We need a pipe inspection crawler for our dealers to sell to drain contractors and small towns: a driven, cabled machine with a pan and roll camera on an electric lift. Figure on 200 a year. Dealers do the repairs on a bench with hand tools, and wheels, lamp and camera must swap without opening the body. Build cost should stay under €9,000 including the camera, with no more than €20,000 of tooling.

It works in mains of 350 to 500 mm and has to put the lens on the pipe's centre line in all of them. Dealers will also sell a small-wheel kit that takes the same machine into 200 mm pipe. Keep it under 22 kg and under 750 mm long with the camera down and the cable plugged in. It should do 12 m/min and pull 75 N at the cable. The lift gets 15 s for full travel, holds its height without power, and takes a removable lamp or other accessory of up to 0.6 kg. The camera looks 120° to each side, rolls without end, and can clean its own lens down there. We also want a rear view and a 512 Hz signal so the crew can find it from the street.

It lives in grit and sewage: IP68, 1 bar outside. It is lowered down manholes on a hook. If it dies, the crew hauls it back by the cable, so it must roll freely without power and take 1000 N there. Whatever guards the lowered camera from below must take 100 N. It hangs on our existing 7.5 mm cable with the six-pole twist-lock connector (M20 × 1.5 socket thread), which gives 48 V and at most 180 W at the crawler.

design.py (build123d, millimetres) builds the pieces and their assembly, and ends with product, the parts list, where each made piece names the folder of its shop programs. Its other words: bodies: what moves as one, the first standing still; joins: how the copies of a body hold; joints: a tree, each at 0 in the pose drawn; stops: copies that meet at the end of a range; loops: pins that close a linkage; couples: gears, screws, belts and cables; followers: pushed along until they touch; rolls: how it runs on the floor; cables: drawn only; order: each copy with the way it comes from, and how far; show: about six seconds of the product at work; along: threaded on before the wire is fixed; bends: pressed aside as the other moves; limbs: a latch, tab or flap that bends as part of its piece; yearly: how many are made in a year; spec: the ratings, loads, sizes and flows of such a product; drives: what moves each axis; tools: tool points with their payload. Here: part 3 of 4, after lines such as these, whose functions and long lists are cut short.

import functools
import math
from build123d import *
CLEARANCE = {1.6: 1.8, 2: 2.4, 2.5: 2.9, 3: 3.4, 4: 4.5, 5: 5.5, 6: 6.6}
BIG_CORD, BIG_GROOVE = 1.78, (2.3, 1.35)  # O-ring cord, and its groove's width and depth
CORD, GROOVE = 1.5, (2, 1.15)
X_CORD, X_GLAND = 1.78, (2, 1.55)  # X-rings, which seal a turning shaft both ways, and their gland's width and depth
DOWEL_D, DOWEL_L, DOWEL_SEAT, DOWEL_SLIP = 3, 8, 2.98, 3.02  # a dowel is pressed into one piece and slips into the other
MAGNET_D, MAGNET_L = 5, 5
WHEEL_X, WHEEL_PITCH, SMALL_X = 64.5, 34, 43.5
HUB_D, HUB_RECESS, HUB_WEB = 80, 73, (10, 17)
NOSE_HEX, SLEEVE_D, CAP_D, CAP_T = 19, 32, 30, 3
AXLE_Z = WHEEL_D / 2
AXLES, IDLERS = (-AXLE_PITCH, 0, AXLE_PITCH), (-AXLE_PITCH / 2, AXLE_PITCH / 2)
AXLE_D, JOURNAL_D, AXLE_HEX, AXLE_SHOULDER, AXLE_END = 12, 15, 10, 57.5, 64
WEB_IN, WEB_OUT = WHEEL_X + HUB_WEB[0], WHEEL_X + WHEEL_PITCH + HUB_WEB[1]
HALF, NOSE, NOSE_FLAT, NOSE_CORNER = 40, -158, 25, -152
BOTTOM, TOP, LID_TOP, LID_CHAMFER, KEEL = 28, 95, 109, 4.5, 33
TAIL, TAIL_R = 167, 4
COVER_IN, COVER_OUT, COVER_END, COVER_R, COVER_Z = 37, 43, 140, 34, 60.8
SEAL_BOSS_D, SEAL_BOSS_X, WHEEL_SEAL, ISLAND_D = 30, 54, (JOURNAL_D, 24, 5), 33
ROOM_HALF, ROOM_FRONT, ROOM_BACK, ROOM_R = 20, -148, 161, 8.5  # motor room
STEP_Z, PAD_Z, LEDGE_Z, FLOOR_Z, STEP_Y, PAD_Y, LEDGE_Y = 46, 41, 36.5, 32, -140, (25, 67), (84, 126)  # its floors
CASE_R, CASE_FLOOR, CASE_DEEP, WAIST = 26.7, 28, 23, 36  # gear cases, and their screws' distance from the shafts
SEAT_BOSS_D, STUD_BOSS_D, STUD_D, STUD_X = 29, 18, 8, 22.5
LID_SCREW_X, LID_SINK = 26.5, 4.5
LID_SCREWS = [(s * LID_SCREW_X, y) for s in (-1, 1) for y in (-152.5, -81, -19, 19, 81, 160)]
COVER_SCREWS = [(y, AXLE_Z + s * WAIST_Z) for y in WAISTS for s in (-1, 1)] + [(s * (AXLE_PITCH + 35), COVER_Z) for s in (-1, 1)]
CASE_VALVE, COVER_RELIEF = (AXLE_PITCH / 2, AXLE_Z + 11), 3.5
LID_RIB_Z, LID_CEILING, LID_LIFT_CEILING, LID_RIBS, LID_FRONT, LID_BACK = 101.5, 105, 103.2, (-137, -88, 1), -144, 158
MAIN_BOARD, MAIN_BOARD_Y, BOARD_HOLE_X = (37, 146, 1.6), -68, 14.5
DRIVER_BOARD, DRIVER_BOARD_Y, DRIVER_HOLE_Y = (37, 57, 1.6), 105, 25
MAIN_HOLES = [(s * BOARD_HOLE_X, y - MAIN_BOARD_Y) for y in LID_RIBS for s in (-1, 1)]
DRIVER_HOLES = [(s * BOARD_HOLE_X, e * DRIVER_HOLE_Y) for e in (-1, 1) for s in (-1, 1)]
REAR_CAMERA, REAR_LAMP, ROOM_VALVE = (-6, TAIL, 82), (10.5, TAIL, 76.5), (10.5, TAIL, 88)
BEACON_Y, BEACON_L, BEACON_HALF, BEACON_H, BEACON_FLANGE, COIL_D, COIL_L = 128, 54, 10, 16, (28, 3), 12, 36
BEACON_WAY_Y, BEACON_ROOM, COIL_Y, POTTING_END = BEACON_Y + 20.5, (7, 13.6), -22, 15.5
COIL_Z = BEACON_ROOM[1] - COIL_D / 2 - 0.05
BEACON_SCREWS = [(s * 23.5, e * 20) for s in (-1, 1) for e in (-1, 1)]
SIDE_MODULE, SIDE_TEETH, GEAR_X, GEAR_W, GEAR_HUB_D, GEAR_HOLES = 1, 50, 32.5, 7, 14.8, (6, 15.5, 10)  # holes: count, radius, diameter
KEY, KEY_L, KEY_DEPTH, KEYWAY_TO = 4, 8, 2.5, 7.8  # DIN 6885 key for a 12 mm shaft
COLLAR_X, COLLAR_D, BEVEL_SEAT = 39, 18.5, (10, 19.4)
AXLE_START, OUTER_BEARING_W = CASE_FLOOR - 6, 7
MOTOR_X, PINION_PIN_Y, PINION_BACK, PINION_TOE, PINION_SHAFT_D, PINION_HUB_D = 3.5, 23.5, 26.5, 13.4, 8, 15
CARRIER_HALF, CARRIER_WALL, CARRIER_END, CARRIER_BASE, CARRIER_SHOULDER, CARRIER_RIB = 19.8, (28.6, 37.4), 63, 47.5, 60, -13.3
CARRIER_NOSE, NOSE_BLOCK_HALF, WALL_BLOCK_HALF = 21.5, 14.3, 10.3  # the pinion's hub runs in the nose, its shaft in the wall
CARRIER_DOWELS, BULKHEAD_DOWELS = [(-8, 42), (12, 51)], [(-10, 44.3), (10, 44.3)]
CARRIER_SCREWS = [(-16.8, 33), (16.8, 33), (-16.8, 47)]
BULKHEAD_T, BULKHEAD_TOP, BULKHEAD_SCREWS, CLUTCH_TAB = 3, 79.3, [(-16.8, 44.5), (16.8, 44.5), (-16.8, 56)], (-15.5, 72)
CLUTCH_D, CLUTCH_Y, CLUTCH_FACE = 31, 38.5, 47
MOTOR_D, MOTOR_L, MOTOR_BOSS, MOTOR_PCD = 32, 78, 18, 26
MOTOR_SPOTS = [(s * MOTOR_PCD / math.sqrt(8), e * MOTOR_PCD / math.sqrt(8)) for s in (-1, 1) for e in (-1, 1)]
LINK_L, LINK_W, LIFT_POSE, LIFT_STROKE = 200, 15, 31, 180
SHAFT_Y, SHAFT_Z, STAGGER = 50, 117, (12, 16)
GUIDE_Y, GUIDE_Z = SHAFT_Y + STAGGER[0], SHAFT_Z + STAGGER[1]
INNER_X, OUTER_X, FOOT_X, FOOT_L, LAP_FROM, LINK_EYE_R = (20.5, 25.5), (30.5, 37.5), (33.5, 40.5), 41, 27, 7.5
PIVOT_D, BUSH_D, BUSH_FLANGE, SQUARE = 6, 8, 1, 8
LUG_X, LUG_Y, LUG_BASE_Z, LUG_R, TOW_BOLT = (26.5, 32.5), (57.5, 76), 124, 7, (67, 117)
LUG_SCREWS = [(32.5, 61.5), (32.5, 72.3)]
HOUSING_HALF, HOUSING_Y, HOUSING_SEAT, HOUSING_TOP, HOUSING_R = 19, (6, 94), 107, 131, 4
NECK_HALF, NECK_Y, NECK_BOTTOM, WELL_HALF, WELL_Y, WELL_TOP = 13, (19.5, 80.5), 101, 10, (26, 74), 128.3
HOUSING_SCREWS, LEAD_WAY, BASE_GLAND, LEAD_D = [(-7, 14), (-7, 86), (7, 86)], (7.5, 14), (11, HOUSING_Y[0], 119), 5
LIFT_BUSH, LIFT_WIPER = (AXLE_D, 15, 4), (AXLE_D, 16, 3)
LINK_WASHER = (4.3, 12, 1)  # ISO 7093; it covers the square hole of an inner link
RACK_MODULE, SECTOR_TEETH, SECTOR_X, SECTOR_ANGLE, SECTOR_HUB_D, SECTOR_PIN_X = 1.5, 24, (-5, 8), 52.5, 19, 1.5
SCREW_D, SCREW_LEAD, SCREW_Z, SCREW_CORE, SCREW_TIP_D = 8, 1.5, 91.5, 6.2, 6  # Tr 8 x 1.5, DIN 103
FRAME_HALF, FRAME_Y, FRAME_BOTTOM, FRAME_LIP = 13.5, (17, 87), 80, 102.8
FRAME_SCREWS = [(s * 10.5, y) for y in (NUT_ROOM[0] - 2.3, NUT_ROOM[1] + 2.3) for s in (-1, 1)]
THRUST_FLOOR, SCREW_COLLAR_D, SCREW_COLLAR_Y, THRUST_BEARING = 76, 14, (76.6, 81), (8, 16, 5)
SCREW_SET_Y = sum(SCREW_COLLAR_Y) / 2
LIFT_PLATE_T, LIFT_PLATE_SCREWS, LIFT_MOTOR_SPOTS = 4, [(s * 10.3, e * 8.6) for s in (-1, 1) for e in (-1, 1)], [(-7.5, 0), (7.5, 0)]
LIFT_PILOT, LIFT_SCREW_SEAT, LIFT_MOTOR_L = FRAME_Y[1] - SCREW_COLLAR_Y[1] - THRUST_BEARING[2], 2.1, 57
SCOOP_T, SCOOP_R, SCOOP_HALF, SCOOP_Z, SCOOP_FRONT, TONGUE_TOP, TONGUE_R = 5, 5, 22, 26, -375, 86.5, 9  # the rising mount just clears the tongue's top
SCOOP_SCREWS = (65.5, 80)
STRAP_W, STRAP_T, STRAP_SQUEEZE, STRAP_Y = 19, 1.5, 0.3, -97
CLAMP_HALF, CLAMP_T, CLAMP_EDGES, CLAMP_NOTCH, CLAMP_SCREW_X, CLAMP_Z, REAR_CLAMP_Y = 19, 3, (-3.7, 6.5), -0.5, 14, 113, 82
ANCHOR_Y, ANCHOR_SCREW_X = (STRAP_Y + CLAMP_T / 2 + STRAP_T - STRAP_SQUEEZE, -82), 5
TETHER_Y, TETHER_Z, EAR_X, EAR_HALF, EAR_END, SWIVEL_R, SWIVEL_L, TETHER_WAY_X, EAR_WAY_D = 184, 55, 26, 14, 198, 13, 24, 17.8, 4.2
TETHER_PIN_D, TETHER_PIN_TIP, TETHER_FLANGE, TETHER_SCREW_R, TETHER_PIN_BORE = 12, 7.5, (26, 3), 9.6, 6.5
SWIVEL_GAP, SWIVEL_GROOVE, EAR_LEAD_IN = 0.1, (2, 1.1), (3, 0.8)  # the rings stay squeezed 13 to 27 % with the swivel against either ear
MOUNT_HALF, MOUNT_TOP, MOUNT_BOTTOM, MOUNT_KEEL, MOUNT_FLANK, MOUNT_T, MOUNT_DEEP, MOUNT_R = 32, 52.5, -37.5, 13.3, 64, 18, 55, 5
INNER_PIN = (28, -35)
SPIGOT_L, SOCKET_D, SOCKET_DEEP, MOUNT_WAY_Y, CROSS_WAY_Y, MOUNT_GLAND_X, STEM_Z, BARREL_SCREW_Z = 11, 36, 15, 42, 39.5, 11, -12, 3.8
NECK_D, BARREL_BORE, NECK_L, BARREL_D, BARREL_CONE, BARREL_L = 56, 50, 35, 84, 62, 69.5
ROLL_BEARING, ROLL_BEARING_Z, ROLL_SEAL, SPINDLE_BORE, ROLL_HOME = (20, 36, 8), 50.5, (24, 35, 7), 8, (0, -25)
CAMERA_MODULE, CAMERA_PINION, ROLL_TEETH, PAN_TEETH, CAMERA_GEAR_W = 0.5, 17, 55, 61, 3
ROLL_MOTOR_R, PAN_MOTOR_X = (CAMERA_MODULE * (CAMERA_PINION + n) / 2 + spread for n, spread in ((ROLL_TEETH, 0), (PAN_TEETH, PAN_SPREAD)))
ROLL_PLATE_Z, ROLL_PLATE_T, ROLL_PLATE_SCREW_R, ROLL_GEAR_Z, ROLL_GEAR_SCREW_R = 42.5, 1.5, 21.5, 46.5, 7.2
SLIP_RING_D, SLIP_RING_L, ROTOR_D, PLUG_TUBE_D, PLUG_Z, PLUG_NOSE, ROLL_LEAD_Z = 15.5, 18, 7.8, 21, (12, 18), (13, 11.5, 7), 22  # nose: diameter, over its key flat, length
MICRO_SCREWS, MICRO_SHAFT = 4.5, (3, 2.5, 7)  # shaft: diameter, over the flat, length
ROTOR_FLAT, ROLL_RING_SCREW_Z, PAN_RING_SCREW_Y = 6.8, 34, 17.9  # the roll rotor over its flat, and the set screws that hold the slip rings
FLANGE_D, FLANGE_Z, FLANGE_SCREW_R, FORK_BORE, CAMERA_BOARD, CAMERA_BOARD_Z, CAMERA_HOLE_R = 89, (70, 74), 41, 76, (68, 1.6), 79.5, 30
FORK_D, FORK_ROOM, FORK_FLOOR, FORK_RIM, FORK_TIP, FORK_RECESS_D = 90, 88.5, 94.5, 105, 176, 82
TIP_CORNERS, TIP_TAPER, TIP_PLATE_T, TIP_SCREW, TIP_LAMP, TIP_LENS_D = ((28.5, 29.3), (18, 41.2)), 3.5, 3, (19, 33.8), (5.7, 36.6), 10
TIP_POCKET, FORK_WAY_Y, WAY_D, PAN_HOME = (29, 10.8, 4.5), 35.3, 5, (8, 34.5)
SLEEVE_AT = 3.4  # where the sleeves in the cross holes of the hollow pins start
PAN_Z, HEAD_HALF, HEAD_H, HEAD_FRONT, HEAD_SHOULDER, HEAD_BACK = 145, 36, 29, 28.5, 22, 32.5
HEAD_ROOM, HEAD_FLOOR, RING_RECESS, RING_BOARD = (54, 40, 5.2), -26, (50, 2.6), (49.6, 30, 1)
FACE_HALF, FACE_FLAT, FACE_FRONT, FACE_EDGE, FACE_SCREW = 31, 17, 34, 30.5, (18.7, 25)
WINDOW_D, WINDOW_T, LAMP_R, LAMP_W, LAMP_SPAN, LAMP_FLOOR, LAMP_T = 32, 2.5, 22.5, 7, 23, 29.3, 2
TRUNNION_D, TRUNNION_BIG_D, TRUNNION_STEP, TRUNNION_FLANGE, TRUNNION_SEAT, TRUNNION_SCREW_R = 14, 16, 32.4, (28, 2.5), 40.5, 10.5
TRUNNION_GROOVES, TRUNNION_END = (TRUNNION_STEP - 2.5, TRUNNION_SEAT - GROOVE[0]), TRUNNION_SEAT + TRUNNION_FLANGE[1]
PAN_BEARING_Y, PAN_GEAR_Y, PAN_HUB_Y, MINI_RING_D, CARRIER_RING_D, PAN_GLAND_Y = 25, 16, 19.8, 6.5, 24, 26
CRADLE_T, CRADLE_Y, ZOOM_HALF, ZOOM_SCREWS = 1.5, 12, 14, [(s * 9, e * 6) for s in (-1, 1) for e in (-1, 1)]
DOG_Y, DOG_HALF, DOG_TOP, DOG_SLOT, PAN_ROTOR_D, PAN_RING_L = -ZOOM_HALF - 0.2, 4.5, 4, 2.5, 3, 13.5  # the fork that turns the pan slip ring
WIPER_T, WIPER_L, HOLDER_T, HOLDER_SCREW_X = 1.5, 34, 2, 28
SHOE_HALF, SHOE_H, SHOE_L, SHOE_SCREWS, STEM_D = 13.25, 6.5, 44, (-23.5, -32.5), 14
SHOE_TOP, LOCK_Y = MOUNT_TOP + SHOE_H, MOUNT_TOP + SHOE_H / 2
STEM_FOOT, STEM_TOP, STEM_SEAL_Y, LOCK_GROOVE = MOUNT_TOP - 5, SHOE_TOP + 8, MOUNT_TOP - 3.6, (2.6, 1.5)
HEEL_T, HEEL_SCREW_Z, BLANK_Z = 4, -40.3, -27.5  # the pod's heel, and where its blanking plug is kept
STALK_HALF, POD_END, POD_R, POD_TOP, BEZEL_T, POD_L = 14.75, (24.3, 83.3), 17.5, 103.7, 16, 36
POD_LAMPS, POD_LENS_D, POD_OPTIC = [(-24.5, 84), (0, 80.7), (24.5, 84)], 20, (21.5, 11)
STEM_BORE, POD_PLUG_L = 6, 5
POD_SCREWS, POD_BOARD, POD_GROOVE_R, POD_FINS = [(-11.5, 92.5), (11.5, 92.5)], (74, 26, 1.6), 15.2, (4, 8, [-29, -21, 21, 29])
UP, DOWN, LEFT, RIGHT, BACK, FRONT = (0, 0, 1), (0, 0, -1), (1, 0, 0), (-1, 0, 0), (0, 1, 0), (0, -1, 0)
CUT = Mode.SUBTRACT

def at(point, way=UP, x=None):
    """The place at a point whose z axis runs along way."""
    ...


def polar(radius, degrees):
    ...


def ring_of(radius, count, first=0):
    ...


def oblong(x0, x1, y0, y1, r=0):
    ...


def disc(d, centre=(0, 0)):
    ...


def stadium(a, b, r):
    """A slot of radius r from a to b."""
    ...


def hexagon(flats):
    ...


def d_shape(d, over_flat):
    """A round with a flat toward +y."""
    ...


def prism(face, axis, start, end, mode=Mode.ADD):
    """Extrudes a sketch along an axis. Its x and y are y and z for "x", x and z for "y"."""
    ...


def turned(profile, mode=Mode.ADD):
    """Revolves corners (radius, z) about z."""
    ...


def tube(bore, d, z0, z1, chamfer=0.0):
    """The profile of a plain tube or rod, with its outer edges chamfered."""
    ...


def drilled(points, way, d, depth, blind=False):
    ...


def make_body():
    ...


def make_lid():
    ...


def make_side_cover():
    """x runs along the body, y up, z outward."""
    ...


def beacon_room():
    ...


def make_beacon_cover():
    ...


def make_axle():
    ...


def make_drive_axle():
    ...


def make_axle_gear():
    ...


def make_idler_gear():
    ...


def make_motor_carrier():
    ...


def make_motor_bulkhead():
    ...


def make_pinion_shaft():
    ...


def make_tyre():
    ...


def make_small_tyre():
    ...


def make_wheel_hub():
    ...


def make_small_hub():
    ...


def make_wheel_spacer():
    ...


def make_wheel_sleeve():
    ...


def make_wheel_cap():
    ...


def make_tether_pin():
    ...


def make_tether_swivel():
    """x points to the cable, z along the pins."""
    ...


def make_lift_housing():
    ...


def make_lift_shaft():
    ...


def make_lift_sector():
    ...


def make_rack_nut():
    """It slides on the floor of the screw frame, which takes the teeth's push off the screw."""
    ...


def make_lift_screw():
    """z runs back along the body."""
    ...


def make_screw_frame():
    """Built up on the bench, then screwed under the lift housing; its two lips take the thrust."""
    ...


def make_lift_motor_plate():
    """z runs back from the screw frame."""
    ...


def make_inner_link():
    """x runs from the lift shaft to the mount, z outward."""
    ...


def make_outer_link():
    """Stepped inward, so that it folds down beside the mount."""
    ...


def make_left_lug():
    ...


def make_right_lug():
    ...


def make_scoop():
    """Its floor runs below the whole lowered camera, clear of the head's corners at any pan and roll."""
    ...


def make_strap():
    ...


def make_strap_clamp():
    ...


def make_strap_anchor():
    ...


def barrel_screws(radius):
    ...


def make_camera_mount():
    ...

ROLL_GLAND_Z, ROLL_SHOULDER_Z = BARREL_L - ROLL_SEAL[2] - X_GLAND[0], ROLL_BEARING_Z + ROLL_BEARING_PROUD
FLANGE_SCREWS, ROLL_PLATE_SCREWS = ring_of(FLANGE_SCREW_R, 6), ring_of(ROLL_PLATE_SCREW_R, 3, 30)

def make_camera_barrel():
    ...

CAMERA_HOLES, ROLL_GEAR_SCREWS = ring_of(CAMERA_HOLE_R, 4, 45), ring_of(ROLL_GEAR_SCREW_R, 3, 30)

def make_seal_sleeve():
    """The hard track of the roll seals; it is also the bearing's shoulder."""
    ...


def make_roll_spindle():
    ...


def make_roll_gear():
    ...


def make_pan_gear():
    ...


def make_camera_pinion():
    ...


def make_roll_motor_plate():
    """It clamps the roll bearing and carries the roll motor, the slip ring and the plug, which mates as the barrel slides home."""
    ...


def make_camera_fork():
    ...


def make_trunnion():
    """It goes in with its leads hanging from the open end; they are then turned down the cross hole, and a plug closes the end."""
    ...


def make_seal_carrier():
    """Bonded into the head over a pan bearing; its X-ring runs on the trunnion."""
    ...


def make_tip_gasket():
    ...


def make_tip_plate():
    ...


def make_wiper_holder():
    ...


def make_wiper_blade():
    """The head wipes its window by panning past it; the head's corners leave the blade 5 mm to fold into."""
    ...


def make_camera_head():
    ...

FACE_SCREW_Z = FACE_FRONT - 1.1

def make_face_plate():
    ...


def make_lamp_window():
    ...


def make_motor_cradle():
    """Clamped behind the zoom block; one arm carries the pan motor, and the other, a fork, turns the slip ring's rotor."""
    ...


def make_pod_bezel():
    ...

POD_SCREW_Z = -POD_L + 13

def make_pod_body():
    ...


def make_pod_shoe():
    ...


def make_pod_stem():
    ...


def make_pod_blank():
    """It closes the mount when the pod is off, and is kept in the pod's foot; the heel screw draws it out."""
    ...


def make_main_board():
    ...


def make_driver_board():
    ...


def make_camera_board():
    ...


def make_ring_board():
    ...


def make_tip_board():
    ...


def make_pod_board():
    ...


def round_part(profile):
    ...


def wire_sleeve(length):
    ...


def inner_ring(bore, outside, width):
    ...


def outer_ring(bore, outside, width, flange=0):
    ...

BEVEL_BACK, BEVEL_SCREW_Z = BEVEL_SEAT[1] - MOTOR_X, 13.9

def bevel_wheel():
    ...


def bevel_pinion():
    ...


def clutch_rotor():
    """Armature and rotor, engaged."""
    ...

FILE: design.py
def clutch_field():
    tab = (MOTOR_X - CLUTCH_TAB[0], CLUTCH_TAB[1] - AXLE_Z)
    with BuildPart() as field:
        prism(disc(CLUTCH_D), "z", CLUTCH_FACE + 4, CARRIER_END)
        prism(stadium((0, 0), tab, 3.5), "z", CARRIER_END - 1, CARRIER_END)
        drilled([(0, 0, CARRIER_END)], UP, 14.1, 20)
        drilled([(*tab, CARRIER_END)], UP, CLEARANCE[3], 1)
    return field.part


def gear_motor(d, length, gearbox, boss, shaft_d, spots, size):
    """The case; the face lies at z = 0 and the shaft points up."""
    r = d / 2
    with BuildPart() as case:
        turned([(shaft_d / 2 + 0.05, 2), (boss / 2, 2), (boss / 2, 0), (r, 0), (r, -gearbox), (r - 1, -gearbox), (r - 1, 4 - length), (r - 3, 4 - length), (r - 3, -length),
                (0, -length), (0, -8.2), (shaft_d / 2 + 0.05, -8.2)])
        drilled([(x, y, 0) for x, y in spots], UP, size, 2 * size)
    return case.part


def motor_shaft(d, over_flat, length):
    with BuildPart() as shaft:
        prism(disc(d), "z", -8, 2)
        prism(d_shape(d, over_flat), "z", 2, length)
    return shaft.part


MICRO_L, MICRO_SPOTS = 30.5, [(s * MICRO_SCREWS, 0) for s in (-1, 1)]


def micro_motor():
    with BuildPart() as case:
        prism(oblong(-6, 6, -5, 5, 0.8), "z", -12, 0)
        prism((disc(12) & oblong(-6, 6, -5, 5)).faces()[0], "z", -MICRO_L, -12)
        prism(disc(4), "z", 0, 0.6)
        drilled([(0, 0, 0.6)], UP, MICRO_SHAFT[0] + 0.1, 8.8)
        drilled([(x, y, 0) for x, y in MICRO_SPOTS], UP, 1.6, 2.2)
    return case.part


def slip_ring_case(d, length, rotor):
    """The rotor comes out at z = 0."""
    return round_part([(0, -length), (d / 2, -length), (d / 2, 0), (rotor / 2 + 0.05, 0), (rotor / 2 + 0.05, 2 - length), (0, 2 - length)])


def roll_rotor():
    """A flat at its end stands in the roll gear's bore."""
    with BuildPart() as rotor:
        turned(tube(0, ROTOR_D, 2.2 - SLIP_RING_L, 5.5))
        prism(oblong(-ROTOR_D, ROTOR_D, ROTOR_FLAT - ROTOR_D / 2, ROTOR_D), "z", 2, 5.5, CUT)
    return rotor.part


def pan_rotor():
    """Two flats at its end stand in the cradle's fork."""
    end = PAN_GEAR_Y + DOG_Y - 0.3
    with BuildPart() as rotor:
        turned(tube(0, PAN_ROTOR_D, 2.2 - PAN_RING_L, end))
        for s in (1, -1):
            prism(oblong(s * (DOG_SLOT / 2 - 0.03), s * PAN_ROTOR_D, -PAN_ROTOR_D, PAN_ROTOR_D), "z", 0.1, end, CUT)
    return rotor.part


def beacon_potting():
    """It buries the coil and its joints, and leaves room for the feed-through."""
    with BuildPart() as resin:
        prism(beacon_room(), "z", 0.1, BEACON_ROOM[1])
        prism(oblong(-HALF, HALF, POTTING_END, BEACON_L), "z", 0, BEACON_H, CUT)
        prism(disc(COIL_D, (0, COIL_Z)), "y", COIL_Y, COIL_Y + COIL_L, CUT)
        prism(oblong(-2, 2, COIL_Z, BEACON_H), "y", COIL_Y, COIL_Y + COIL_L, CUT)
    return resin.part


def wire_seal():
    with BuildPart() as seal:
        prism(disc(EAR_WAY_D), "z", 0, 4)
        drilled([(x, y, 4) for x, y in ring_of(WIRE_SPREAD, 4, 45)], UP, WIRE_D, 4)
    return seal.part


def hex_fitting(size, thread, flats, high, dome, bore=0.0):
    """A gland, valve or lamp that screws into a wall at z = 0."""
    with BuildPart() as fitting:
        turned([(bore / 2, 0), (flats / 2 - 0.7, 0), (flats / 2 - 0.7, high + dome - 1), (flats / 2 - 1.7, high + dome), (bore / 2, high + dome)])
        prism(hexagon(flats), "z", 0, high)
        prism(disc(size), "z", -thread, 0)
        if bore:
            drilled([(0, 0, high)], UP, bore, high + thread)
    return fitting.part


TETHER_D, PLUG_AT, PLUG_L, SOCKET_THREAD, WIRE_D, WIRE_SPREAD = 7.5, 4, 78, 8, 1.4, 1.15


def tether_socket():
    return round_part([(0, -SOCKET_THREAD), (10, -SOCKET_THREAD), (10, 0), (12.5, 0), (12.5, PLUG_AT), (9, PLUG_AT), (9, 18), (0, 18)])


def tether_plug():
    """Twist-lock sleeve, strain termination and bend relief."""
    return round_part([(9, PLUG_AT), (12, PLUG_AT), (13, PLUG_AT + 1), (13, 27), (11, 29), (11, 46), (7.5, 50), (5, PLUG_L), (TETHER_D / 2, PLUG_L), (TETHER_D / 2, 24), (0, 24), (0, 18), (9, 18)])


ZOOM_BACK, ZOOM_FRONT = HEAD_FLOOR + CRADLE_T, 20


def zoom_block():
    with BuildPart() as block:
        prism(oblong(-ZOOM_HALF, ZOOM_HALF, -ZOOM_HALF, ZOOM_HALF, 2), "z", ZOOM_BACK, ZOOM_FRONT)
        chamfer(block.faces().sort_by(Axis.Z)[0].edges(), 1)
        prism(disc(24), "z", ZOOM_FRONT, HEAD_FRONT + 2)
        drilled([(0, 0, HEAD_FRONT + 2)], UP, 19, 12)  # lens
        drilled([(x, y, ZOOM_BACK) for x, y in ZOOM_SCREWS], DOWN, 2.5, 5)
    return block.part


def camera_socket_plate():
    (d, flat, length), mouth = PLUG_NOSE, PLUG_Z[0] - 0.5
    with BuildPart() as socket:
        turned([(0, 0), (SOCKET_D / 2 - 0.03, 0), (SOCKET_D / 2 - 0.03, 4), (8.5, 4), (8.5, mouth), (0, mouth)])
        prism(d_shape(d + 0.3, flat + 0.3), "z", mouth - length, mouth, CUT)
        drilled([(13, 0, 4)], UP, 2, 4)  # vent: the mount's valve fills the camera too
    return socket.part


def camera_plug():
    d, flat, length = PLUG_NOSE
    with BuildPart() as plug:
        prism(d_shape(d, flat), "z", PLUG_Z[0] - length, PLUG_Z[0])
        chamfer(plug.faces().sort_by(Axis.Z)[0].edges(), 1)
        prism(disc(SLIP_RING_D), "z", *PLUG_Z)
    return plug.part


def pod_connector(plug):
    """The mating face lies at z = 0. The contacts are potted, so each half closes its bore; a flat keys the nose."""
    with BuildPart() as half:
        prism(disc(STEM_BORE - 0.05), "z", 0, POD_PLUG_L if plug else -POD_PLUG_L)
        prism(d_shape(3.4, 2.9) if plug else d_shape(3.5, 3), "z", -3 if plug else -3.5, 0, Mode.ADD if plug else CUT)
    return half.part


def pod_optic():
    """A cone with a pocket for the LED, and a dished face with two rings round a small dome."""
    (d, length), front = POD_OPTIC, BEZEL_T - 1.5
    return round_part([(3, 0), (4.5, 0), (d / 2, length), (d / 2, front), (8.5, front), (6.5, front - 0.9), (6.3, front - 0.3), (4.5, front - 1.5), (4.3, front - 0.8), (3, front - 2), (2.5, front - 1.4), (0, front - 1), (0, 3.5), (3, 3.5)])


# ==== Fitting: each group is built aside, step by step, in a frame of its own

PLACES, BODIES, JOINS, GROUPS = {}, {"frame": []}, [], []


class Group:
    def __init__(self, name, body="frame", frame=Location()):
        self.name, self.body, self.frame, self.steps = name, body, frame, []

    def way(self, direction):
        return [round(v, 4) for v in (self.frame * Pos(direction)).position - self.frame.position]

    def point(self, point):
        return [round(v, 3) for v in (self.frame * Pos(point)).position]

    def copy(self, name, place, body=None, join=None):
        PLACES.setdefault(name, []).append(self.frame * place)
        copy = f"{name}-{len(PLACES[name])}"
        BODIES.setdefault(body or self.body, []).append(copy)
        if join:
            JOINS.append([copy, *join])
        return copy

    def step(self, names, way, travel=150, **more):
        """way: where the pieces come from, or a list of moves from their place outward."""
        if self.steps and "in_place" not in more:
            more.update({"path": [self.way(move) for move in way]} if isinstance(way, list) else {"from": self.way(way), "travel": travel})
        self.steps.append({"put": names, **more})

    def put(self, name, place=Location(), way=UP, body=None, join=None, **more):
        copy = self.copy(name, place, body, join)
        self.step([copy], way, **more)
        return copy

    def screws(self, name, points, way, body=None, path=None, **more):
        self.step([self.copy(name, at(p, way), body) for p in points], path or way, **more)

    def unit(self, fixed, moving, way, **more):
        """The two parts of a bearing, motor or slip ring, each as (name, place, body, join)."""
        names = [self.copy(*fixed), self.copy(*moving)]
        self.step(names, way, **more)
        return names

    def bearing(self, size, place, way, outer, inner):
        """outer, inner: the body and the copy that each ring is pressed into or onto."""
        return self.unit(*[(f"{ring} ring {size}", place, body, seat and (seat, "press")) for ring, (body, seat) in (("Outer", outer), ("Inner", inner))], way)

    def take(self, group, way=UP, **more):
        GROUPS.append({"group": group.name, "steps": group.steps})
        self.step(["@" + group.name], way, **more)


def z_at(z):
    return Pos(0, 0, z)


def meshing(teeth, direction):
    """How a camera pinion is turned to mesh with a gear that it touches in that direction."""
    return Rot(0, 0, direction + 180 + (direction * teeth + 180) / CAMERA_PINION)


def upcoming(name):
    return f"{name}-{len(PLACES.get(name, [])) + 1}"


def fit_drive_unit(main, side, turn):
    """Motor, clutch and bevel pinion on their carrier."""
    shaft, back = f"{side} pinion", CARRIER_END + BULKHEAD_T
    axis, face = at((MOTOR_X, 0, AXLE_Z), BACK, RIGHT), at((MOTOR_X, back, AXLE_Z), FRONT, LEFT)
    motor = Group(f"{side} motor", frame=turn)
    motor.put("Motor bulkhead")
    motor.unit(("Drive motor", face), ("Drive motor shaft", face, shaft), BACK)
    motor.screws("Countersunk screw M3x8", [(MOTOR_X + x, CARRIER_END, AXLE_Z + z) for x, z in MOTOR_SPOTS], FRONT)
    motor.unit(("Clutch field", axis), ("Clutch rotor", axis, shaft), FRONT)
    motor.screws("Cap screw M3x4", [(CLUTCH_TAB[0], CARRIER_END - 1, CLUTCH_TAB[1])], FRONT)
    unit, rotor = Group(f"{side} drive unit", frame=turn), Group(shaft, shaft, turn)
    carrier, spindle = unit.put("Motor carrier"), rotor.put("Pinion shaft", axis)
    pinion = rotor.put("Bevel pinion", axis, FRONT)
    rotor.put("Spring pin 3x14", Pos(MOTOR_X, PINION_PIN_Y, AXLE_Z - 7), UP, join=(pinion, "press"))
    rotor.bearing("6802", axis * z_at(CARRIER_NOSE), BACK, ("frame", carrier), (shaft, pinion))
    unit.bearing("F688", at((MOTOR_X, CLUTCH_Y, AXLE_Z), FRONT), BACK, ("frame", carrier), (shaft, spindle))
    unit.take(rotor, FRONT)
    for x, z in BULKHEAD_DOWELS:
        unit.put("Pin 3x8", at((x, back - DOWEL_L, z), BACK), BACK, join=(carrier, "press"))
    unit.take(motor, BACK)
    unit.screws("Cap screw M3x10", [(x, back, z) for x, z in BULKHEAD_SCREWS], BACK)
    for x, y in CARRIER_DOWELS:
        main.put("Pin 3x8", Pos(x, y, PAD_Z - DOWEL_L / 2), join=("Body-1", "press"))
    main.put("Driver board", Pos(0, DRIVER_BOARD_Y, LEDGE_Z))
    main.screws("Pan screw M2.5x5", [(x, DRIVER_BOARD_Y + y, LEDGE_Z + DRIVER_BOARD[2]) for x, y in DRIVER_HOLES], UP)
    main.take(unit)  # its leads are plugged into the board while it is still above the room
    main.screws("Cap screw M3x25", [(x, y, CARRIER_SHOULDER) for x, y in CARRIER_SCREWS], UP)


def shaft_names(side):
    """The bodies of a side's three axles and two idlers, in the order of AXLES and IDLERS."""
    ends = ("front", "rear") if side == "left" else ("rear", "front")
    return [f"{side} {end} axle" for end in (ends[0], "middle", ends[1])], [f"{side} {end} idler" for end in ends]


def across(y):
    return at((0, y, AXLE_Z), LEFT, BACK)


def fit_gear_train(main, side, turn):
    axles, idlers = shaft_names(side)
    cover = upcoming("Side cover")
    # This lip keeps the grease in the gear case and lets gas out of the motor room, so the room's sensor also sees a case that leaks
    main.put("Shaft seal 12x16", across(0) * z_at(ROOM_HALF - 0.2), LEFT, join=("Body-1", "press"))
    main.put("Bevel wheel", across(0) * z_at(MOTOR_X), [(0, -6, 0), (0, 0, 80)], axles[1])
    for y, body in zip(AXLES, axles):
        group = Group(body, body, turn * across(y))
        shaft = group.put("Axle" if y else "Drive axle")
        group.put("Key", Pos(0, AXLE_D / 2 - KEY_DEPTH, GEAR_X), BACK)
        group.put("Axle gear", z_at(GEAR_X), DOWN)
        group.bearing("6901" if y else "6801", z_at(AXLE_START if y else CASE_DEEP), DOWN, ("frame", "Body-1"), (body, shaft))
        group.bearing("6902", z_at(COLLAR_X), UP, ("frame", cover), (body, shaft))
        main.take(group, LEFT)
    main.put("Set screw M3x6", Pos(MOTOR_X + BEVEL_SCREW_Z, 0, AXLE_Z + AXLE_HEX / 2 + 5.975), UP, axles[1])
    for y, body in zip(IDLERS, idlers):
        main.put("Pin 8x18", across(y) * z_at(STUD_X), LEFT, join=("Body-1", "press"))
        group = Group(body, body, turn * across(y))
        gear = group.put("Idler gear", z_at(GEAR_X) * Rot(0, 0, 180 / SIDE_TEETH))
        group.put("Idler bush", z_at(GEAR_X - 4), join=(gear, "press"))  # pressing closes its bore; a sizing pin then opens it to E7, so that it runs on the m6 stud
        main.take(group, LEFT)
    group = Group(f"{side} cover", frame=turn * at((0, 0, 0), LEFT, BACK))
    group.put("Side cover")
    for y in AXLES:
        group.put("X-ring 15", Pos(y, AXLE_Z, SEAL_BOSS_X - WHEEL_SEAL[2] - X_GLAND[0] / 2))
        group.put("Shaft seal 15x24", Pos(y, AXLE_Z, SEAL_BOSS_X - WHEEL_SEAL[2]), join=(cover, "press"))
    group.put("Cover seal", z_at(COVER_IN + BIG_GROOVE[1] / 2), DOWN)
    group.put("Fill valve", Pos(*CASE_VALVE, COVER_OUT))
    main.take(group, LEFT)
    main.screws("Countersunk screw M3x12", [(COVER_OUT, y, z) for y, z in COVER_SCREWS], LEFT)


def fit_wheels(main, side):
    for y, body in zip(AXLES, shaft_names(side)[0]):
        main.body = body
        if y:
            main.put("Wheel spacer", across(y), LEFT)
        for k, x in enumerate((WHEEL_X, WHEEL_X + WHEEL_PITCH) if y else (0,)):
            wheel = Group(f"{body} wheel {k + 1}", body, main.frame * across(y))
            hub = wheel.put("Wheel hub" if y else "Small hub", z_at(x))
            wheel.put("Tyre" if y else "Small tyre", z_at(x or SMALL_X), join=(hub, "overmould"))
            if k:
                main.put("Wheel sleeve", across(y) * z_at(WHEEL_X + HUB_WEB[1]), LEFT)
            main.take(wheel, LEFT)
        seat, thick = (WEB_OUT, CAP_T) if y else (AXLE_END + 0.5, 1.6)
        main.put("Wheel cap" if y else "Wheel washer", across(y) * z_at(seat), LEFT)
        main.screws("Hexagon bolt M6x65" if y else "Hexagon bolt M6x12", [(seat + thick, y, AXLE_Z)], LEFT)
    main.body = "frame"

def fit_tail(main):
    for name, spot in (("Rear camera", REAR_CAMERA), ("Pressure lamp", REAR_LAMP), ("Fill valve", ROOM_VALVE)):
        main.put(name, at(spot, BACK), BACK)
    main.put("Wire seal", at((TETHER_WAY_X, TAIL, TETHER_Z), BACK), BACK, join=("Body-1", "glue"))
    main.screws("Sealing cap screw M5x6", [(TETHER_WAY_X, EAR_END, TETHER_Z)], BACK)
    swivel = Group("tether swivel", "tether", at((0, TETHER_Y, TETHER_Z), LEFT, BACK))
    block = swivel.put("Tether swivel")
    swivel.put("Wire bush", at((TETHER_PIN_D / 2 + 0.2, 0, 0), LEFT), LEFT, join=(block, "glue"))
    for s in (1, -1):
        swivel.put("O-ring 17x1.5", z_at(s * (SWIVEL_R + (SWIVEL_GAP - SWIVEL_GROOVE[1]) / 2)), (0, 0, s))
    swivel.unit(("Tether socket", at((SWIVEL_L, 0, 0), LEFT)), ("Tether plug", at((SWIVEL_L, 0, 0), LEFT)), LEFT)
    main.take(swivel, BACK)
    for s in (1, -1):
        pin = Group(f"tether pin {s:+}", frame=at((0, TETHER_Y, TETHER_Z), (s, 0, 0), BACK))
        tube_pin = pin.put("Tether pin")
        if s > 0:
            pin.put("Short wire sleeve", at((-SLEEVE_AT, 0, TETHER_WAY_X), RIGHT), RIGHT, join=(tube_pin, "glue"))
        pin.put("O-ring 9.5x1.5", z_at(EAR_X - 4 + GROOVE[0] / 2), in_place="opened")
        main.take(pin, (s, 0, 0))
        main.screws("Countersunk screw M2.5x8", [(s * (EAR_X + TETHER_FLANGE[1]), TETHER_Y, TETHER_Z + e * TETHER_SCREW_R) for e in (-1, 1)], (s, 0, 0))


def lift_gearbox():
    shaft = at((0, SHAFT_Y, SHAFT_Z), LEFT, BACK)
    sector = Group("lift sector", "lift", shaft)
    wheel = sector.put("Lift sector")
    sector.unit(("Potentiometer", z_at(-WELL_HALF), "frame", ("Lift housing-1", "glue")), ("Potentiometer rotor", z_at(-WELL_HALF), "lift", (wheel, "press")), DOWN)
    box, sides = Group("lift gearbox"), [at((0, SHAFT_Y, SHAFT_Z), way) for way in (LEFT, RIGHT)]
    housing = box.put("Lift housing")
    for side, way in zip(sides, (LEFT, RIGHT)):
        box.put("Lift bush", side * z_at(WELL_HALF), way, join=(housing, "press"))
    box.take(sector, DOWN)
    box.put("Lift shaft", shaft, LEFT, "lift")
    box.put("Spring pin 3x18", at((SECTOR_PIN_X, SHAFT_Y - 9, SHAFT_Z), BACK), BACK, "lift", (wheel, "press"))
    box.screws("Sealing cap screw M5x6", [(SECTOR_PIN_X, HOUSING_Y[1], SHAFT_Z)], BACK)
    for side, way in zip(sides, (LEFT, RIGHT)):
        box.put("X-ring 12", side * z_at(WELL_HALF + LIFT_BUSH[2] + X_GLAND[0] / 2), way)
        box.put("Shaft seal 12x16", side * z_at(HOUSING_HALF - LIFT_WIPER[2]), way, join=(housing, "press"))
    box.put("Cable gland", at(BASE_GLAND, FRONT), FRONT)
    return box


def screw_drive():
    """Motor, screw and nut in their frame."""
    back, axis = FRAME_Y[1] + LIFT_PLATE_T, at((0, 0, SCREW_Z), BACK, UP)
    motor, face, thrust = Group("lift motor"), at((0, back, SCREW_Z), FRONT, RIGHT), axis * z_at(SCREW_COLLAR_Y[1])
    motor.put("Lift motor plate", at((0, FRAME_Y[1], SCREW_Z), BACK, LEFT))
    motor.unit(("Lift motor", face), ("Lift motor shaft", face, "lift screw"), BACK)
    motor.screws("Cap screw M2x5", [(x, FRAME_Y[1] + LIFT_SCREW_SEAT, SCREW_Z + z) for x, z in LIFT_MOTOR_SPOTS], FRONT)
    motor.unit(("Thrust bearing seat", thrust), ("Thrust bearing race", thrust, "lift screw"), FRONT)
    motor.put("Lift screw", axis, FRONT, "lift screw")
    motor.put("Set screw M3x5", at((0, SCREW_SET_Y, SCREW_Z - 6.5), DOWN), DOWN, "lift screw")
    drive = Group("screw drive")
    frame = drive.put("Screw frame")
    drive.put("Screw bush", axis * z_at(FRAME_Y[0]), FRONT, join=(frame, "press"))
    drive.put("Thrust washer", axis * z_at(THRUST_FLOOR), BACK)
    drive.put("Rack nut", Pos(0, SHAFT_Y, 0), UP, "lift nut")
    drive.take(motor, BACK)
    drive.screws("Cap screw M2.5x8", [(x, back, SCREW_Z + z) for x, z in LIFT_PLATE_SCREWS], BACK)
    return drive


def lid_group():
    beacon = Group("beacon", frame=Pos(0, BEACON_Y, LID_TOP))
    cover = beacon.put("Beacon cover")
    beacon.put("Beacon coil", at((0, COIL_Y, COIL_Z), BACK), DOWN, join=(cover, "glue"))
    beacon.put("Beacon potting", join=(cover, "glue"), in_place="poured")
    lid = Group("lid")
    lid.put("Lid")
    lid.put("Feed-through", Pos(0, BEACON_WAY_Y, LID_TOP))
    lid.put("Housing seal", z_at(HOUSING_SEAT - GROOVE[1] / 2))
    lid.take(lift_gearbox())
    lid.screws("Countersunk screw M3x10", [(x, y, LID_LIFT_CEILING) for x, y in HOUSING_SCREWS], DOWN)
    lid.take(screw_drive(), DOWN)
    lid.screws("Countersunk screw M2.5x25", [(x, y, FRAME_BOTTOM) for x, y in FRAME_SCREWS], DOWN)
    lid.put("Main board", Location((0, MAIN_BOARD_Y, LID_RIB_Z), (0, 180, 0)), DOWN)
    lid.screws("Pan screw M2.5x5", [(x, MAIN_BOARD_Y + y, LID_RIB_Z - MAIN_BOARD[2]) for x, y in MAIN_HOLES], DOWN)
    for s, name in ((1, "Left lug"), (-1, "Right lug")):
        lid.put(name)
        lid.screws("Countersunk screw M3x20", [(s * x, y, TOP) for x, y in LUG_SCREWS], DOWN)
        lid.screws("Hexagon bolt M5x12", [(s * HALF, *TOW_BOLT)], (s, 0, 0))
    lid.take(beacon)
    lid.screws("Button screw M3x8", [(x, BEACON_Y + y, LID_TOP + BEACON_FLANGE[1]) for x, y in BEACON_SCREWS], UP)
    lid.put("Strap anchor")
    lid.screws("Cap screw M3x10", [(s * ANCHOR_SCREW_X, LID_RIBS[1], CLAMP_Z + CLAMP_EDGES[1] - 4.5) for s in (-1, 1)], UP)
    grip = HOUSING_TOP + STRAP_T - STRAP_SQUEEZE
    lid.screws("Spacer", [(s * CLAMP_SCREW_X, ANCHOR_Y[0], CLAMP_Z) for s in (-1, 1)], FRONT)
    lid.screws("Spacer", [(s * CLAMP_SCREW_X, REAR_CLAMP_Y, HOUSING_TOP) for s in (-1, 1)], UP)
    clamps = [lid.put("Strap clamp", at((0, STRAP_Y + CLAMP_T / 2, CLAMP_Z), FRONT, LEFT)), lid.put("Strap clamp", Pos(0, REAR_CLAMP_Y, grip))]
    lid.put("Strap", in_place="threaded")
    JOINS.extend(["Strap-1", clamp, "clamp"] for clamp in clamps)
    lid.screws("Button screw M3x10", [(s * CLAMP_SCREW_X, STRAP_Y - CLAMP_T / 2, CLAMP_Z) for s in (-1, 1)], FRONT)
    lid.screws("Button screw M3x10", [(s * CLAMP_SCREW_X, REAR_CLAMP_Y, grip + CLAMP_T) for s in (-1, 1)], UP)
    return lid


LINK_WAY = Vector(0, *polar(1, 180 - LIFT_POSE))
INNER_END, OUTER_END = Vector(0, SHAFT_Y, SHAFT_Z) + LINK_WAY * LINK_L, Vector(0, GUIDE_Y, GUIDE_Z) + LINK_WAY * LINK_L
MOUNT = at(INNER_END + (0, INNER_PIN[1], -INNER_PIN[0]), FRONT, LEFT)
HEAD = MOUNT * z_at(PAN_Z)


POD_SOCKET = at((0, STEM_FOOT, STEM_Z), BACK, LEFT)


def mount_group():
    mount = Group("camera mount", "mount", MOUNT)
    body = mount.put("Camera mount")
    mount.put("Cable gland", at((MOUNT_GLAND_X, MOUNT_WAY_Y, -MOUNT_DEEP), DOWN), DOWN)
    mount.put("Fill valve", at((MOUNT_HALF, CROSS_WAY_Y, STEM_Z), LEFT), LEFT)
    mount.put("Camera socket", join=(body, "glue"))
    mount.put("Pod socket", POD_SOCKET, BACK, join=(body, "glue"))
    mount.put("Pod shoe", way=BACK)
    mount.screws("Countersunk screw M3x12", [(0, SHOE_TOP, z) for z in SHOE_SCREWS], BACK)
    return mount


def fit_links(main):
    for s, side in ((1, "left"), (-1, "right")):
        link = Group(f"{side} inner link", "lift", at((0, SHAFT_Y, SHAFT_Z), (s, 0, 0), LINK_WAY))
        bar = link.put("Inner link")
        link.put("Short bush", Pos(LINK_L, 0, INNER_X[0] - BUSH_FLANGE), DOWN, join=(bar, "press"))
        main.take(link, (s, 0, 0))
        main.put("Washer M4", link.frame * z_at(INNER_X[1]), (s, 0, 0), "lift")
        main.put("Button screw M4x8", link.frame * z_at(INNER_X[1] + LINK_WASHER[2]), (s, 0, 0), "lift")
    main.take(mount_group(), FRONT)
    for s, side in ((1, "left"), (-1, "right")):
        out = (s, 0, 0)
        main.put("Short shoulder screw", at(INNER_END, out) * z_at(INNER_X[0] - BUSH_FLANGE), out, "mount")
        link = Group(f"{side} outer link", f"{side} guide", at((0, GUIDE_Y, GUIDE_Z), out, LINK_WAY))
        bar, eyes = link.put("Outer link"), (Pos(0, 0, FOOT_X[0] - BUSH_FLANGE), Pos(LINK_L, 0, OUTER_X[0] - BUSH_FLANGE))
        for eye in eyes:
            link.put("Long bush", eye, DOWN, join=(bar, "press"))
        main.take(link, out)
        for eye, body in zip(eyes, ("frame", "mount")):
            main.put("Long shoulder screw", link.frame * eye, out, body)


def fit_micro_motor(group, face, spin, body):
    """A gear motor behind its 1.5 mm plate, with its pinion."""
    way = (face * z_at(1)).position - face.position
    shaft = group.unit(("Micro motor", face), ("Micro motor shaft", face * spin, body), -way)[1]
    group.screws("Cap screw M1.6x3", [(face * Pos(x, y, CRADLE_T)).position for x, y in MICRO_SPOTS], way)
    group.put("Camera pinion", face * spin * z_at(MICRO_SHAFT[2] - CAMERA_GEAR_W - 0.5), way, body, (shaft, "glue"))


def head_group():
    """Its face stays open until it hangs in the fork."""
    cradle = Group("pan motor", "head", HEAD)
    cradle.put("Motor cradle")
    fit_micro_motor(cradle, at((PAN_MOTOR_X, CRADLE_Y, 0), BACK, UP), Rot(0, 0, 90) * meshing(PAN_TEETH, 0), "pan pinion")
    head = Group("camera head", "head", HEAD)
    case = head.put("Camera head")
    head.take(cradle)
    head.put("Pan gear", at((0, 0, 0), BACK, LEFT), [(0, -3.6, 0), (0, 0, 80)], "camera", ("Trunnion-1", "glue"))
    head.put("Zoom block")
    head.screws("Sealing countersunk screw M2.5x12", [(x, y, -HEAD_BACK) for x, y in ZOOM_SCREWS], DOWN)
    for k, s in enumerate((1, -1), 1):
        head.bearing("F6801", at((0, s * PAN_BEARING_Y, 0), (0, -s, 0)), (0, s, 0), ("head", case), ("camera", f"Trunnion-{k}"))
        seal = Group(f"pan seal {s:+}", "head", HEAD * at((0, 0, 0), (0, s, 0)))
        seal.put("Seal carrier", join=(case, "glue"))
        seal.put("X-ring 14", z_at(PAN_GLAND_Y + X_GLAND[0] / 2), in_place="opened")
        head.take(seal, (0, s, 0))
    return head


def close_head(fork):
    """The slip ring's leads, the zoom block's and the motor's are plugged into the ring board before it goes in."""
    face = Group("face plate", "head", HEAD)
    plate = face.put("Face plate")
    face.put("Lens window", z_at(FACE_FRONT - WINDOW_T), join=(plate, "glue"))
    for angle in range(0, 360, 90):
        face.put("Lamp window", z_at(LAMP_FLOOR) * Rot(0, 0, angle), join=(plate, "glue"))
    fork.put("Ring board", z_at(PAN_Z + HEAD_FRONT - RING_RECESS[1]), body="head", join=("Camera head-1", "glue"))
    fork.put("Head seal", z_at(PAN_Z + HEAD_FRONT - GROOVE[1] / 2), body="head")
    fork.take(face)
    fork.screws("Cross screw M2.5x10", [(s * FACE_SCREW[0], e * FACE_SCREW[1], PAN_Z + FACE_SCREW_Z) for s in (-1, 1) for e in (-1, 1)], UP, "head")


def fork_group():
    fork = Group("camera fork", "camera", MOUNT)
    arms = fork.put("Camera fork")
    holder = fork.put("Wiper holder", z_at(FORK_FLOOR))
    fork.screws("Countersunk screw M2.5x5", [(s * HOLDER_SCREW_X, 0, FORK_FLOOR + HOLDER_T) for s in (-1, 1)], UP)
    fork.put("Wiper blade", at((-WIPER_T / 2, 0, FORK_FLOOR), LEFT, BACK), join=(holder, "glue"))
    fork.put("Home magnet", Pos(*PAN_HOME, FORK_TIP - TIP_POCKET[2] - MAGNET_L - 0.2), join=(arms, "glue"))
    fork.take(head_group())
    for s in (1, -1):
        pin = Group(f"trunnion {s:+}", "camera", HEAD * at((0, 0, 0), (0, s, 0), LEFT))
        trunnion = pin.put("Trunnion")
        for e in (-1, 1):
            pin.put("Long wire sleeve", at((0, e * SLEEVE_AT, FORK_WAY_Y), (0, e, 0)), (0, e, 0), join=(trunnion, "glue"))
        for name, start in zip(("O-ring 11.5x1.5", "O-ring 13.5x1.5"), TRUNNION_GROOVES):
            pin.put(name, z_at(start + GROOVE[0] / 2), in_place="opened")
        if s < 0:
            mouth = at((0, 0, PAN_GEAR_Y), DOWN, LEFT)
            pin.unit(("Pan slip ring", mouth), ("Pan slip ring rotor", mouth, "head"), DOWN)
            pin.screws("Set screw M2x2", [(0, MINI_RING_D / 2 - 0.025 + 2, PAN_RING_SCREW_Y)], BACK)
        fork.take(pin, (0, s, 0))
        fork.screws("Countersunk screw M2.5x8", [(e * TRUNNION_SCREW_R, s * TRUNNION_END, PAN_Z) for e in (-1, 1)], (0, s, 0))
        fork.put("Tip board", Rot(0, 0, 90 - 90 * s) * Pos(0, TIP_LAMP[1], FORK_TIP - TIP_POCKET[2]), join=(arms, "glue"))
        fork.screws("Trunnion plug", [(0, s * TRUNNION_END, PAN_Z)], (0, s, 0))
        tip = Group(f"tip plate {s:+}", "camera", MOUNT * z_at(FORK_TIP) * Rot(0, 0, 90 - 90 * s))
        fork.put("Tip gasket", z_at(FORK_TIP) * Rot(0, 0, 90 - 90 * s))
        plate = tip.put("Tip plate")
        for e in (-1, 1):
            tip.put("Tip lens", Pos(e * TIP_LAMP[0], TIP_LAMP[1], 0), join=(plate, "glue"))
        fork.take(tip)
        fork.screws("Cross screw M3x8", [(e * TIP_SCREW[0], s * TIP_SCREW[1], FORK_TIP + TIP_PLATE_T) for e in (-1, 1)], UP)
    close_head(fork)
    return fork


def camera_group():
    motor, mouth = Group("roll motor", "mount", MOUNT), z_at(ROLL_PLATE_Z + ROLL_PLATE_T)
    plate = motor.put("Roll motor plate")
    motor.put("Long wire sleeve", at((PLUG_TUBE_D / 2 + 0.5, 0, ROLL_LEAD_Z), RIGHT), LEFT, join=(plate, "glue"))
    fit_micro_motor(motor, Pos(0, ROLL_MOTOR_R, ROLL_PLATE_Z), meshing(ROLL_TEETH, 90), "roll pinion")
    motor.unit(("Roll slip ring", mouth), ("Roll slip ring rotor", mouth, "camera"), UP)
    motor.screws("Set screw M2.5x3", [(0, -SLIP_RING_D / 2 - 3, ROLL_RING_SCREW_Z)], FRONT)
    motor.put("Camera plug", way=DOWN, join=(plate, "glue"))
    spindle = Group("roll spindle", "camera", MOUNT)
    journal = spindle.put("Roll spindle")
    spindle.put("Seal sleeve", way=DOWN, join=(journal, "glue"))
    spindle.put("O-ring 73.5x1.5", z_at(FLANGE_Z[1] + 1.2 + GROOVE[0] / 2), in_place="opened")
    camera = Group("camera", "mount", MOUNT)
    barrel = camera.put("Camera barrel")
    camera.put("Home magnet", Pos(*ROLL_HOME, BARREL_L - MAGNET_L - 0.2), join=(barrel, "glue"))
    camera.bearing("20x36", z_at(ROLL_BEARING_Z), DOWN, ("mount", barrel), ("camera", journal))
    camera.put("X-ring 24", z_at(ROLL_GLAND_Z + X_GLAND[0] / 2))
    camera.put("Shaft seal 24x35", z_at(BARREL_L - ROLL_SEAL[2]), join=(barrel, "press"))
    camera.take(spindle)
    camera.put("Roll gear", way=DOWN, body="camera")
    camera.screws("Countersunk screw M2.5x8", [(x, y, ROLL_GEAR_Z) for x, y in ROLL_GEAR_SCREWS], DOWN, "camera")
    camera.take(motor, DOWN)  # the slip ring's three small plugs go through the spindle one by one
    camera.screws("Cap screw M2.5x12", [(x, y, ROLL_PLATE_Z) for x, y in ROLL_PLATE_SCREWS], DOWN)
    camera.put("Camera board", z_at(CAMERA_BOARD_Z), body="camera")
    camera.screws("Pan screw M2.5x5", [(x, y, CAMERA_BOARD_Z + CAMERA_BOARD[1]) for x, y in CAMERA_HOLES], UP, "camera")
    camera.take(fork_group())
    camera.screws("Countersunk screw M2.5x10", [(x, y, FLANGE_Z[0]) for x, y in FLANGE_SCREWS], DOWN, "camera")
    camera.put("O-ring 49.5x1.5", z_at(SPIGOT_L - 3.7 + GROOVE[0] / 2), in_place="opened")
    return camera


def pod_group():
    bezel = Group("pod bezel", "mount", MOUNT)
    front = bezel.put("Pod bezel")
    for x, y in POD_LAMPS:
        bezel.put("Pod optic", Pos(x, y, 0), DOWN, join=(front, "glue"))
    pod = Group("lamp pod", "mount", MOUNT)
    case = pod.put("Pod body")
    stem = Group("pod stem", "mount", MOUNT * at((0, 0, STEM_Z), BACK, LEFT))
    blank = Group("pod blank", "mount", MOUNT * at((0, 2 * SHOE_TOP, BLANK_Z), FRONT, LEFT))
    spigot = stem.put("Pod stem", join=(case, "glue"))
    stem.put("Pod plug", z_at(STEM_FOOT), DOWN, join=(spigot, "glue"))
    blank.put("Pod blank")
    for group in (stem, blank):
        group.put("O-ring 11.5x1.5", z_at(STEM_SEAL_Y + GROOVE[0] / 2), in_place="opened")
        pod.take(group, FRONT)
    pod.put("Pod board", Pos(0, POD_END[1], -POD_BOARD[2]))
    pod.put("Pod seal", z_at(-GROOVE[1] / 2))
    pod.take(bezel)
    pod.screws("Sealing cap screw M2.5x30", [(x, y, POD_SCREW_Z) for x, y in POD_SCREWS], DOWN)
    return pod


def crawler():
    main = Group("crawler")
    main.put("Body")
    sides = (("left", Location()), ("right", Rot(0, 0, 180)))
    for fit in (fit_drive_unit, fit_gear_train):
        for side, main.frame in sides:
            fit(main, side, main.frame)
    main.frame = Location()
    fit_tail(main)
    main.put("Lid seal", z_at(TOP - BIG_GROOVE[1] / 2))
    main.take(lid_group())
    main.screws("Cap screw M4x16", [(x, y, LID_TOP - LID_SINK) for x, y in LID_SCREWS], UP)
    main.put("Scoop", way=FRONT)
    main.screws("Cross screw M4x10", [(0, NOSE - SCOOP_T, z) for z in SCOOP_SCREWS], FRONT)
    fit_links(main)
    main.frame, main.body = MOUNT, "mount"
    main.take(camera_group())
    for point, way in barrel_screws(NECK_D / 2):
        main.screws("Countersunk screw M2.5x6", [point], way, travel=40)
    main.take(pod_group(), BACK)
    main.screws("Cap screw M4x10", [(0, SHOE_TOP + HEEL_T, HEEL_SCREW_Z)], BACK)
    main.screws("Lock screw", [(0, LOCK_Y, -0.5)], UP)
    for side, main.frame in sides:
        fit_wheels(main, side)
    return GROUPS + main.steps


ORDER = crawler()


def copies(name, piece):
    return [place * piece for place in PLACES[name]]


if __name__ == "__main__":
    assembly = Compound(children=[
        *copies("Body", make_body()),  # Body
        *copies("Lid", make_lid()),  # Lid
        *copies("Side cover", make_side_cover()),  # Side cover
        *copies("Beacon cover", make_beacon_cover()),  # Beacon cover
        *copies("Axle", make_axle()),  # Axle
        *copies("Drive axle", make_drive_axle()),  # Drive axle
        *copies("Axle gear", make_axle_gear()),  # Axle gear
        *copies("Idler gear", make_idler_gear()),  # Idler gear
        *copies("Motor carrier", make_motor_carrier()),  # Motor carrier
        *copies("Motor bulkhead", make_motor_bulkhead()),  # Motor bulkhead
        *copies("Pinion shaft", make_pinion_shaft()),  # Pinion shaft
        *copies("Tyre", make_tyre()),  # Tyre
        *copies("Small tyre", make_small_tyre()),  # Small tyre
        *copies("Wheel hub", make_wheel_hub()),  # Wheel hub
        *copies("Small hub", make_small_hub()),  # Small hub
        *copies("Wheel spacer", make_wheel_spacer()),  # Wheel spacer
        *copies("Wheel sleeve", make_wheel_sleeve()),  # Wheel sleeve
        *copies("Wheel cap", make_wheel_cap()),  # Wheel cap
        *copies("Tether pin", make_tether_pin()),  # Tether pin
        *copies("Tether swivel", make_tether_swivel()),  # Tether swivel
        *copies("Lift housing", make_lift_housing()),  # Lift housing
        *copies("Lift shaft", make_lift_shaft()),  # Lift shaft
        *copies("Lift sector", make_lift_sector()),  # Lift sector
        *copies("Rack nut", make_rack_nut()),  # Rack nut
        *copies("Lift screw", make_lift_screw()),  # Lift screw
        *copies("Screw frame", make_screw_frame()),  # Screw frame
        *copies("Lift motor plate", make_lift_motor_plate()),  # Lift motor plate
        *copies("Inner link", make_inner_link()),  # Inner link
        *copies("Outer link", make_outer_link()),  # Outer link
        *copies("Left lug", make_left_lug()),  # Left lug
        *copies("Right lug", make_right_lug()),  # Right lug
        *copies("Scoop", make_scoop()),  # Scoop
        *copies("Strap", make_strap()),  # Strap
        *copies("Strap clamp", make_strap_clamp()),  # Strap clamp
        *copies("Strap anchor", make_strap_anchor()),  # Strap anchor
        *copies("Camera mount", make_camera_mount()),  # Camera mount
        *copies("Camera barrel", make_camera_barrel()),  # Camera barrel
        *copies("Roll spindle", make_roll_spindle()),  # Roll spindle
        *copies("Seal sleeve", make_seal_sleeve()),  # Seal sleeve
        *copies("Roll gear", make_roll_gear()),  # Roll gear
        *copies("Pan gear", make_pan_gear()),  # Pan gear
        *copies("Camera pinion", make_camera_pinion()),  # Camera pinion
        *copies("Roll motor plate", make_roll_motor_plate()),  # Roll motor plate
        *copies("Camera fork", make_camera_fork()),  # Camera fork
        *copies("Trunnion", make_trunnion()),  # Trunnion
        *copies("Seal carrier", make_seal_carrier()),  # Seal carrier
        *copies("Tip gasket", make_tip_gasket()),  # Tip gasket
        *copies("Tip plate", make_tip_plate()),  # Tip plate
        *copies("Wiper holder", make_wiper_holder()),  # Wiper holder
        *copies("Wiper blade", make_wiper_blade()),  # Wiper blade
        *copies("Camera head", make_camera_head()),  # Camera head
        *copies("Face plate", make_face_plate()),  # Face plate
        *copies("Lamp window", make_lamp_window()),  # Lamp window
        *copies("Motor cradle", make_motor_cradle()),  # Motor cradle
        *copies("Pod bezel", make_pod_bezel()),  # Pod bezel
        *copies("Pod body", make_pod_body()),  # Pod body
        *copies("Pod shoe", make_pod_shoe()),  # Pod shoe
        *copies("Pod stem", make_pod_stem()),  # Pod stem
        *copies("Pod blank", make_pod_blank()),  # Pod blank
        *copies("Main board", make_main_board()),  # Main board
        *copies("Driver board", make_driver_board()),  # Driver board
        *copies("Camera board", make_camera_board()),  # Camera board
        *copies("Ring board", make_ring_board()),  # Ring board
        *copies("Tip board", make_tip_board()),  # Tip board
        *copies("Pod board", make_pod_board()),  # Pod board
        *copies("Drive motor", gear_motor(MOTOR_D, MOTOR_L, 36, MOTOR_BOSS, 6, MOTOR_SPOTS, 3)),  # Drive motor
        *copies("Drive motor shaft", motor_shaft(6, 5.5, 18)),  # Drive motor shaft
        *copies("Clutch field", clutch_field()),  # Clutch field
        *copies("Clutch rotor", clutch_rotor()),  # Clutch rotor
        *copies("Bevel wheel", bevel_wheel()),  # Bevel wheel
        *copies("Bevel pinion", bevel_pinion()),  # Bevel pinion
        *copies("Lift motor", gear_motor(22, LIFT_MOTOR_L, 28, 9.95, 3.98, LIFT_MOTOR_SPOTS, 2)),  # Lift motor
        *copies("Lift motor shaft", motor_shaft(3.98, 3.49, 14)),  # Lift motor shaft
        *copies("Potentiometer", round_part(tube(16.6, 21, 0, 4.5))),  # Potentiometer
        *copies("Potentiometer rotor", round_part(tube(14.96, 16.5, 0.2, 4.5))),  # Potentiometer rotor
        *copies("Micro motor", micro_motor()),  # Micro motor
        *copies("Micro motor shaft", motor_shaft(*MICRO_SHAFT)),  # Micro motor shaft
        *copies("Roll slip ring", slip_ring_case(SLIP_RING_D, SLIP_RING_L, ROTOR_D)),  # Roll slip ring
        *copies("Roll slip ring rotor", roll_rotor()),  # Roll slip ring rotor
        *copies("Pan slip ring", slip_ring_case(MINI_RING_D - 0.05, PAN_RING_L, PAN_ROTOR_D)),  # Pan slip ring
        *copies("Pan slip ring rotor", pan_rotor()),  # Pan slip ring rotor
        *copies("Zoom block", zoom_block()),  # Zoom block
        *copies("Lens window", round_part(tube(0, WINDOW_D, 0, WINDOW_T, 0.2))),  # Lens window
        *copies("Tip lens", round_part(tube(0, TIP_LENS_D - 0.1, 0, TIP_PLATE_T - 0.4, 0.3))),  # Tip lens
        *copies("Pod optic", pod_optic()),  # Pod optic
        *copies("Rear camera", hex_fitting(16, 16, 18, 1.5, 2)),  # Rear camera
        *copies("Pressure lamp", hex_fitting(6, 10, 8, 1.5, 2)),  # Pressure lamp
        *copies("Feed-through", hex_fitting(6, 5, 8, 2, 2.5, 1.2)),  # Feed-through
        *copies("Wire seal", wire_seal()),  # Wire seal
        *copies("Wire bush", round_part(tube(6, 8.95, 0, 9, 0.3))),  # Wire bush
        *copies("Short wire sleeve", wire_sleeve(2)),  # Short wire sleeve
        *copies("Long wire sleeve", wire_sleeve(4)),  # Long wire sleeve
        *copies("Pod socket", pod_connector(plug=False)),  # Pod socket
        *copies("Pod plug", pod_connector(plug=True)),  # Pod plug
        *copies("Spacer", round_part(tube(3.2, 6, 0, STRAP_T - STRAP_SQUEEZE))),  # Spacer
        *copies("Beacon coil", round_part(tube(0, COIL_D, 0, COIL_L, 0.5))),  # Beacon coil
        *copies("Beacon potting", beacon_potting()),  # Beacon potting
        *copies("Home magnet", round_part(tube(0, MAGNET_D, 0, MAGNET_L))),  # Home magnet
        *copies("Fill valve", hex_fitting(6, 5, 8, 2, 2.5)),  # Fill valve
        *copies("Cable gland", hex_fitting(8, 5.5, 11, 4, 8, LEAD_D)),  # Cable gland
        *copies("Tether socket", tether_socket()),  # Tether socket
        *copies("Tether plug", tether_plug()),  # Tether plug
        *copies("Camera socket", camera_socket_plate()),  # Camera socket
        *copies("Camera plug", camera_plug()),  # Camera plug
        *copies("Outer ring 6801", outer_ring(12, 21, 5)),  # Outer ring 6801
        *copies("Inner ring 6801", inner_ring(12, 21, 5)),  # Inner ring 6801
        *copies("Outer ring 6802", outer_ring(15, 24, 5)),  # Outer ring 6802
        *copies("Inner ring 6802", inner_ring(15, 24, 5)),  # Inner ring 6802
        *copies("Outer ring 6901", outer_ring(12, 24, 6)),  # Outer ring 6901
        *copies("Inner ring 6901", inner_ring(12, 24, 6)),  # Inner ring 6901
        *copies("Outer ring 6902", outer_ring(15, 28, 7)),  # Outer ring 6902
        *copies("Inner ring 6902", inner_ring(15, 28, 7)),  # Inner ring 6902
        *copies("Outer ring F688", outer_ring(8, 16, 5, 18)),  # Outer ring F688
        *copies("Inner ring F688", inner_ring(8, 16, 5)),  # Inner ring F688
        *copies("Outer ring F6801", outer_ring(12, 21, 5, 23)),  # Outer ring F6801
        *copies("Inner ring F6801", inner_ring(12, 21, 5)),  # Inner ring F6801
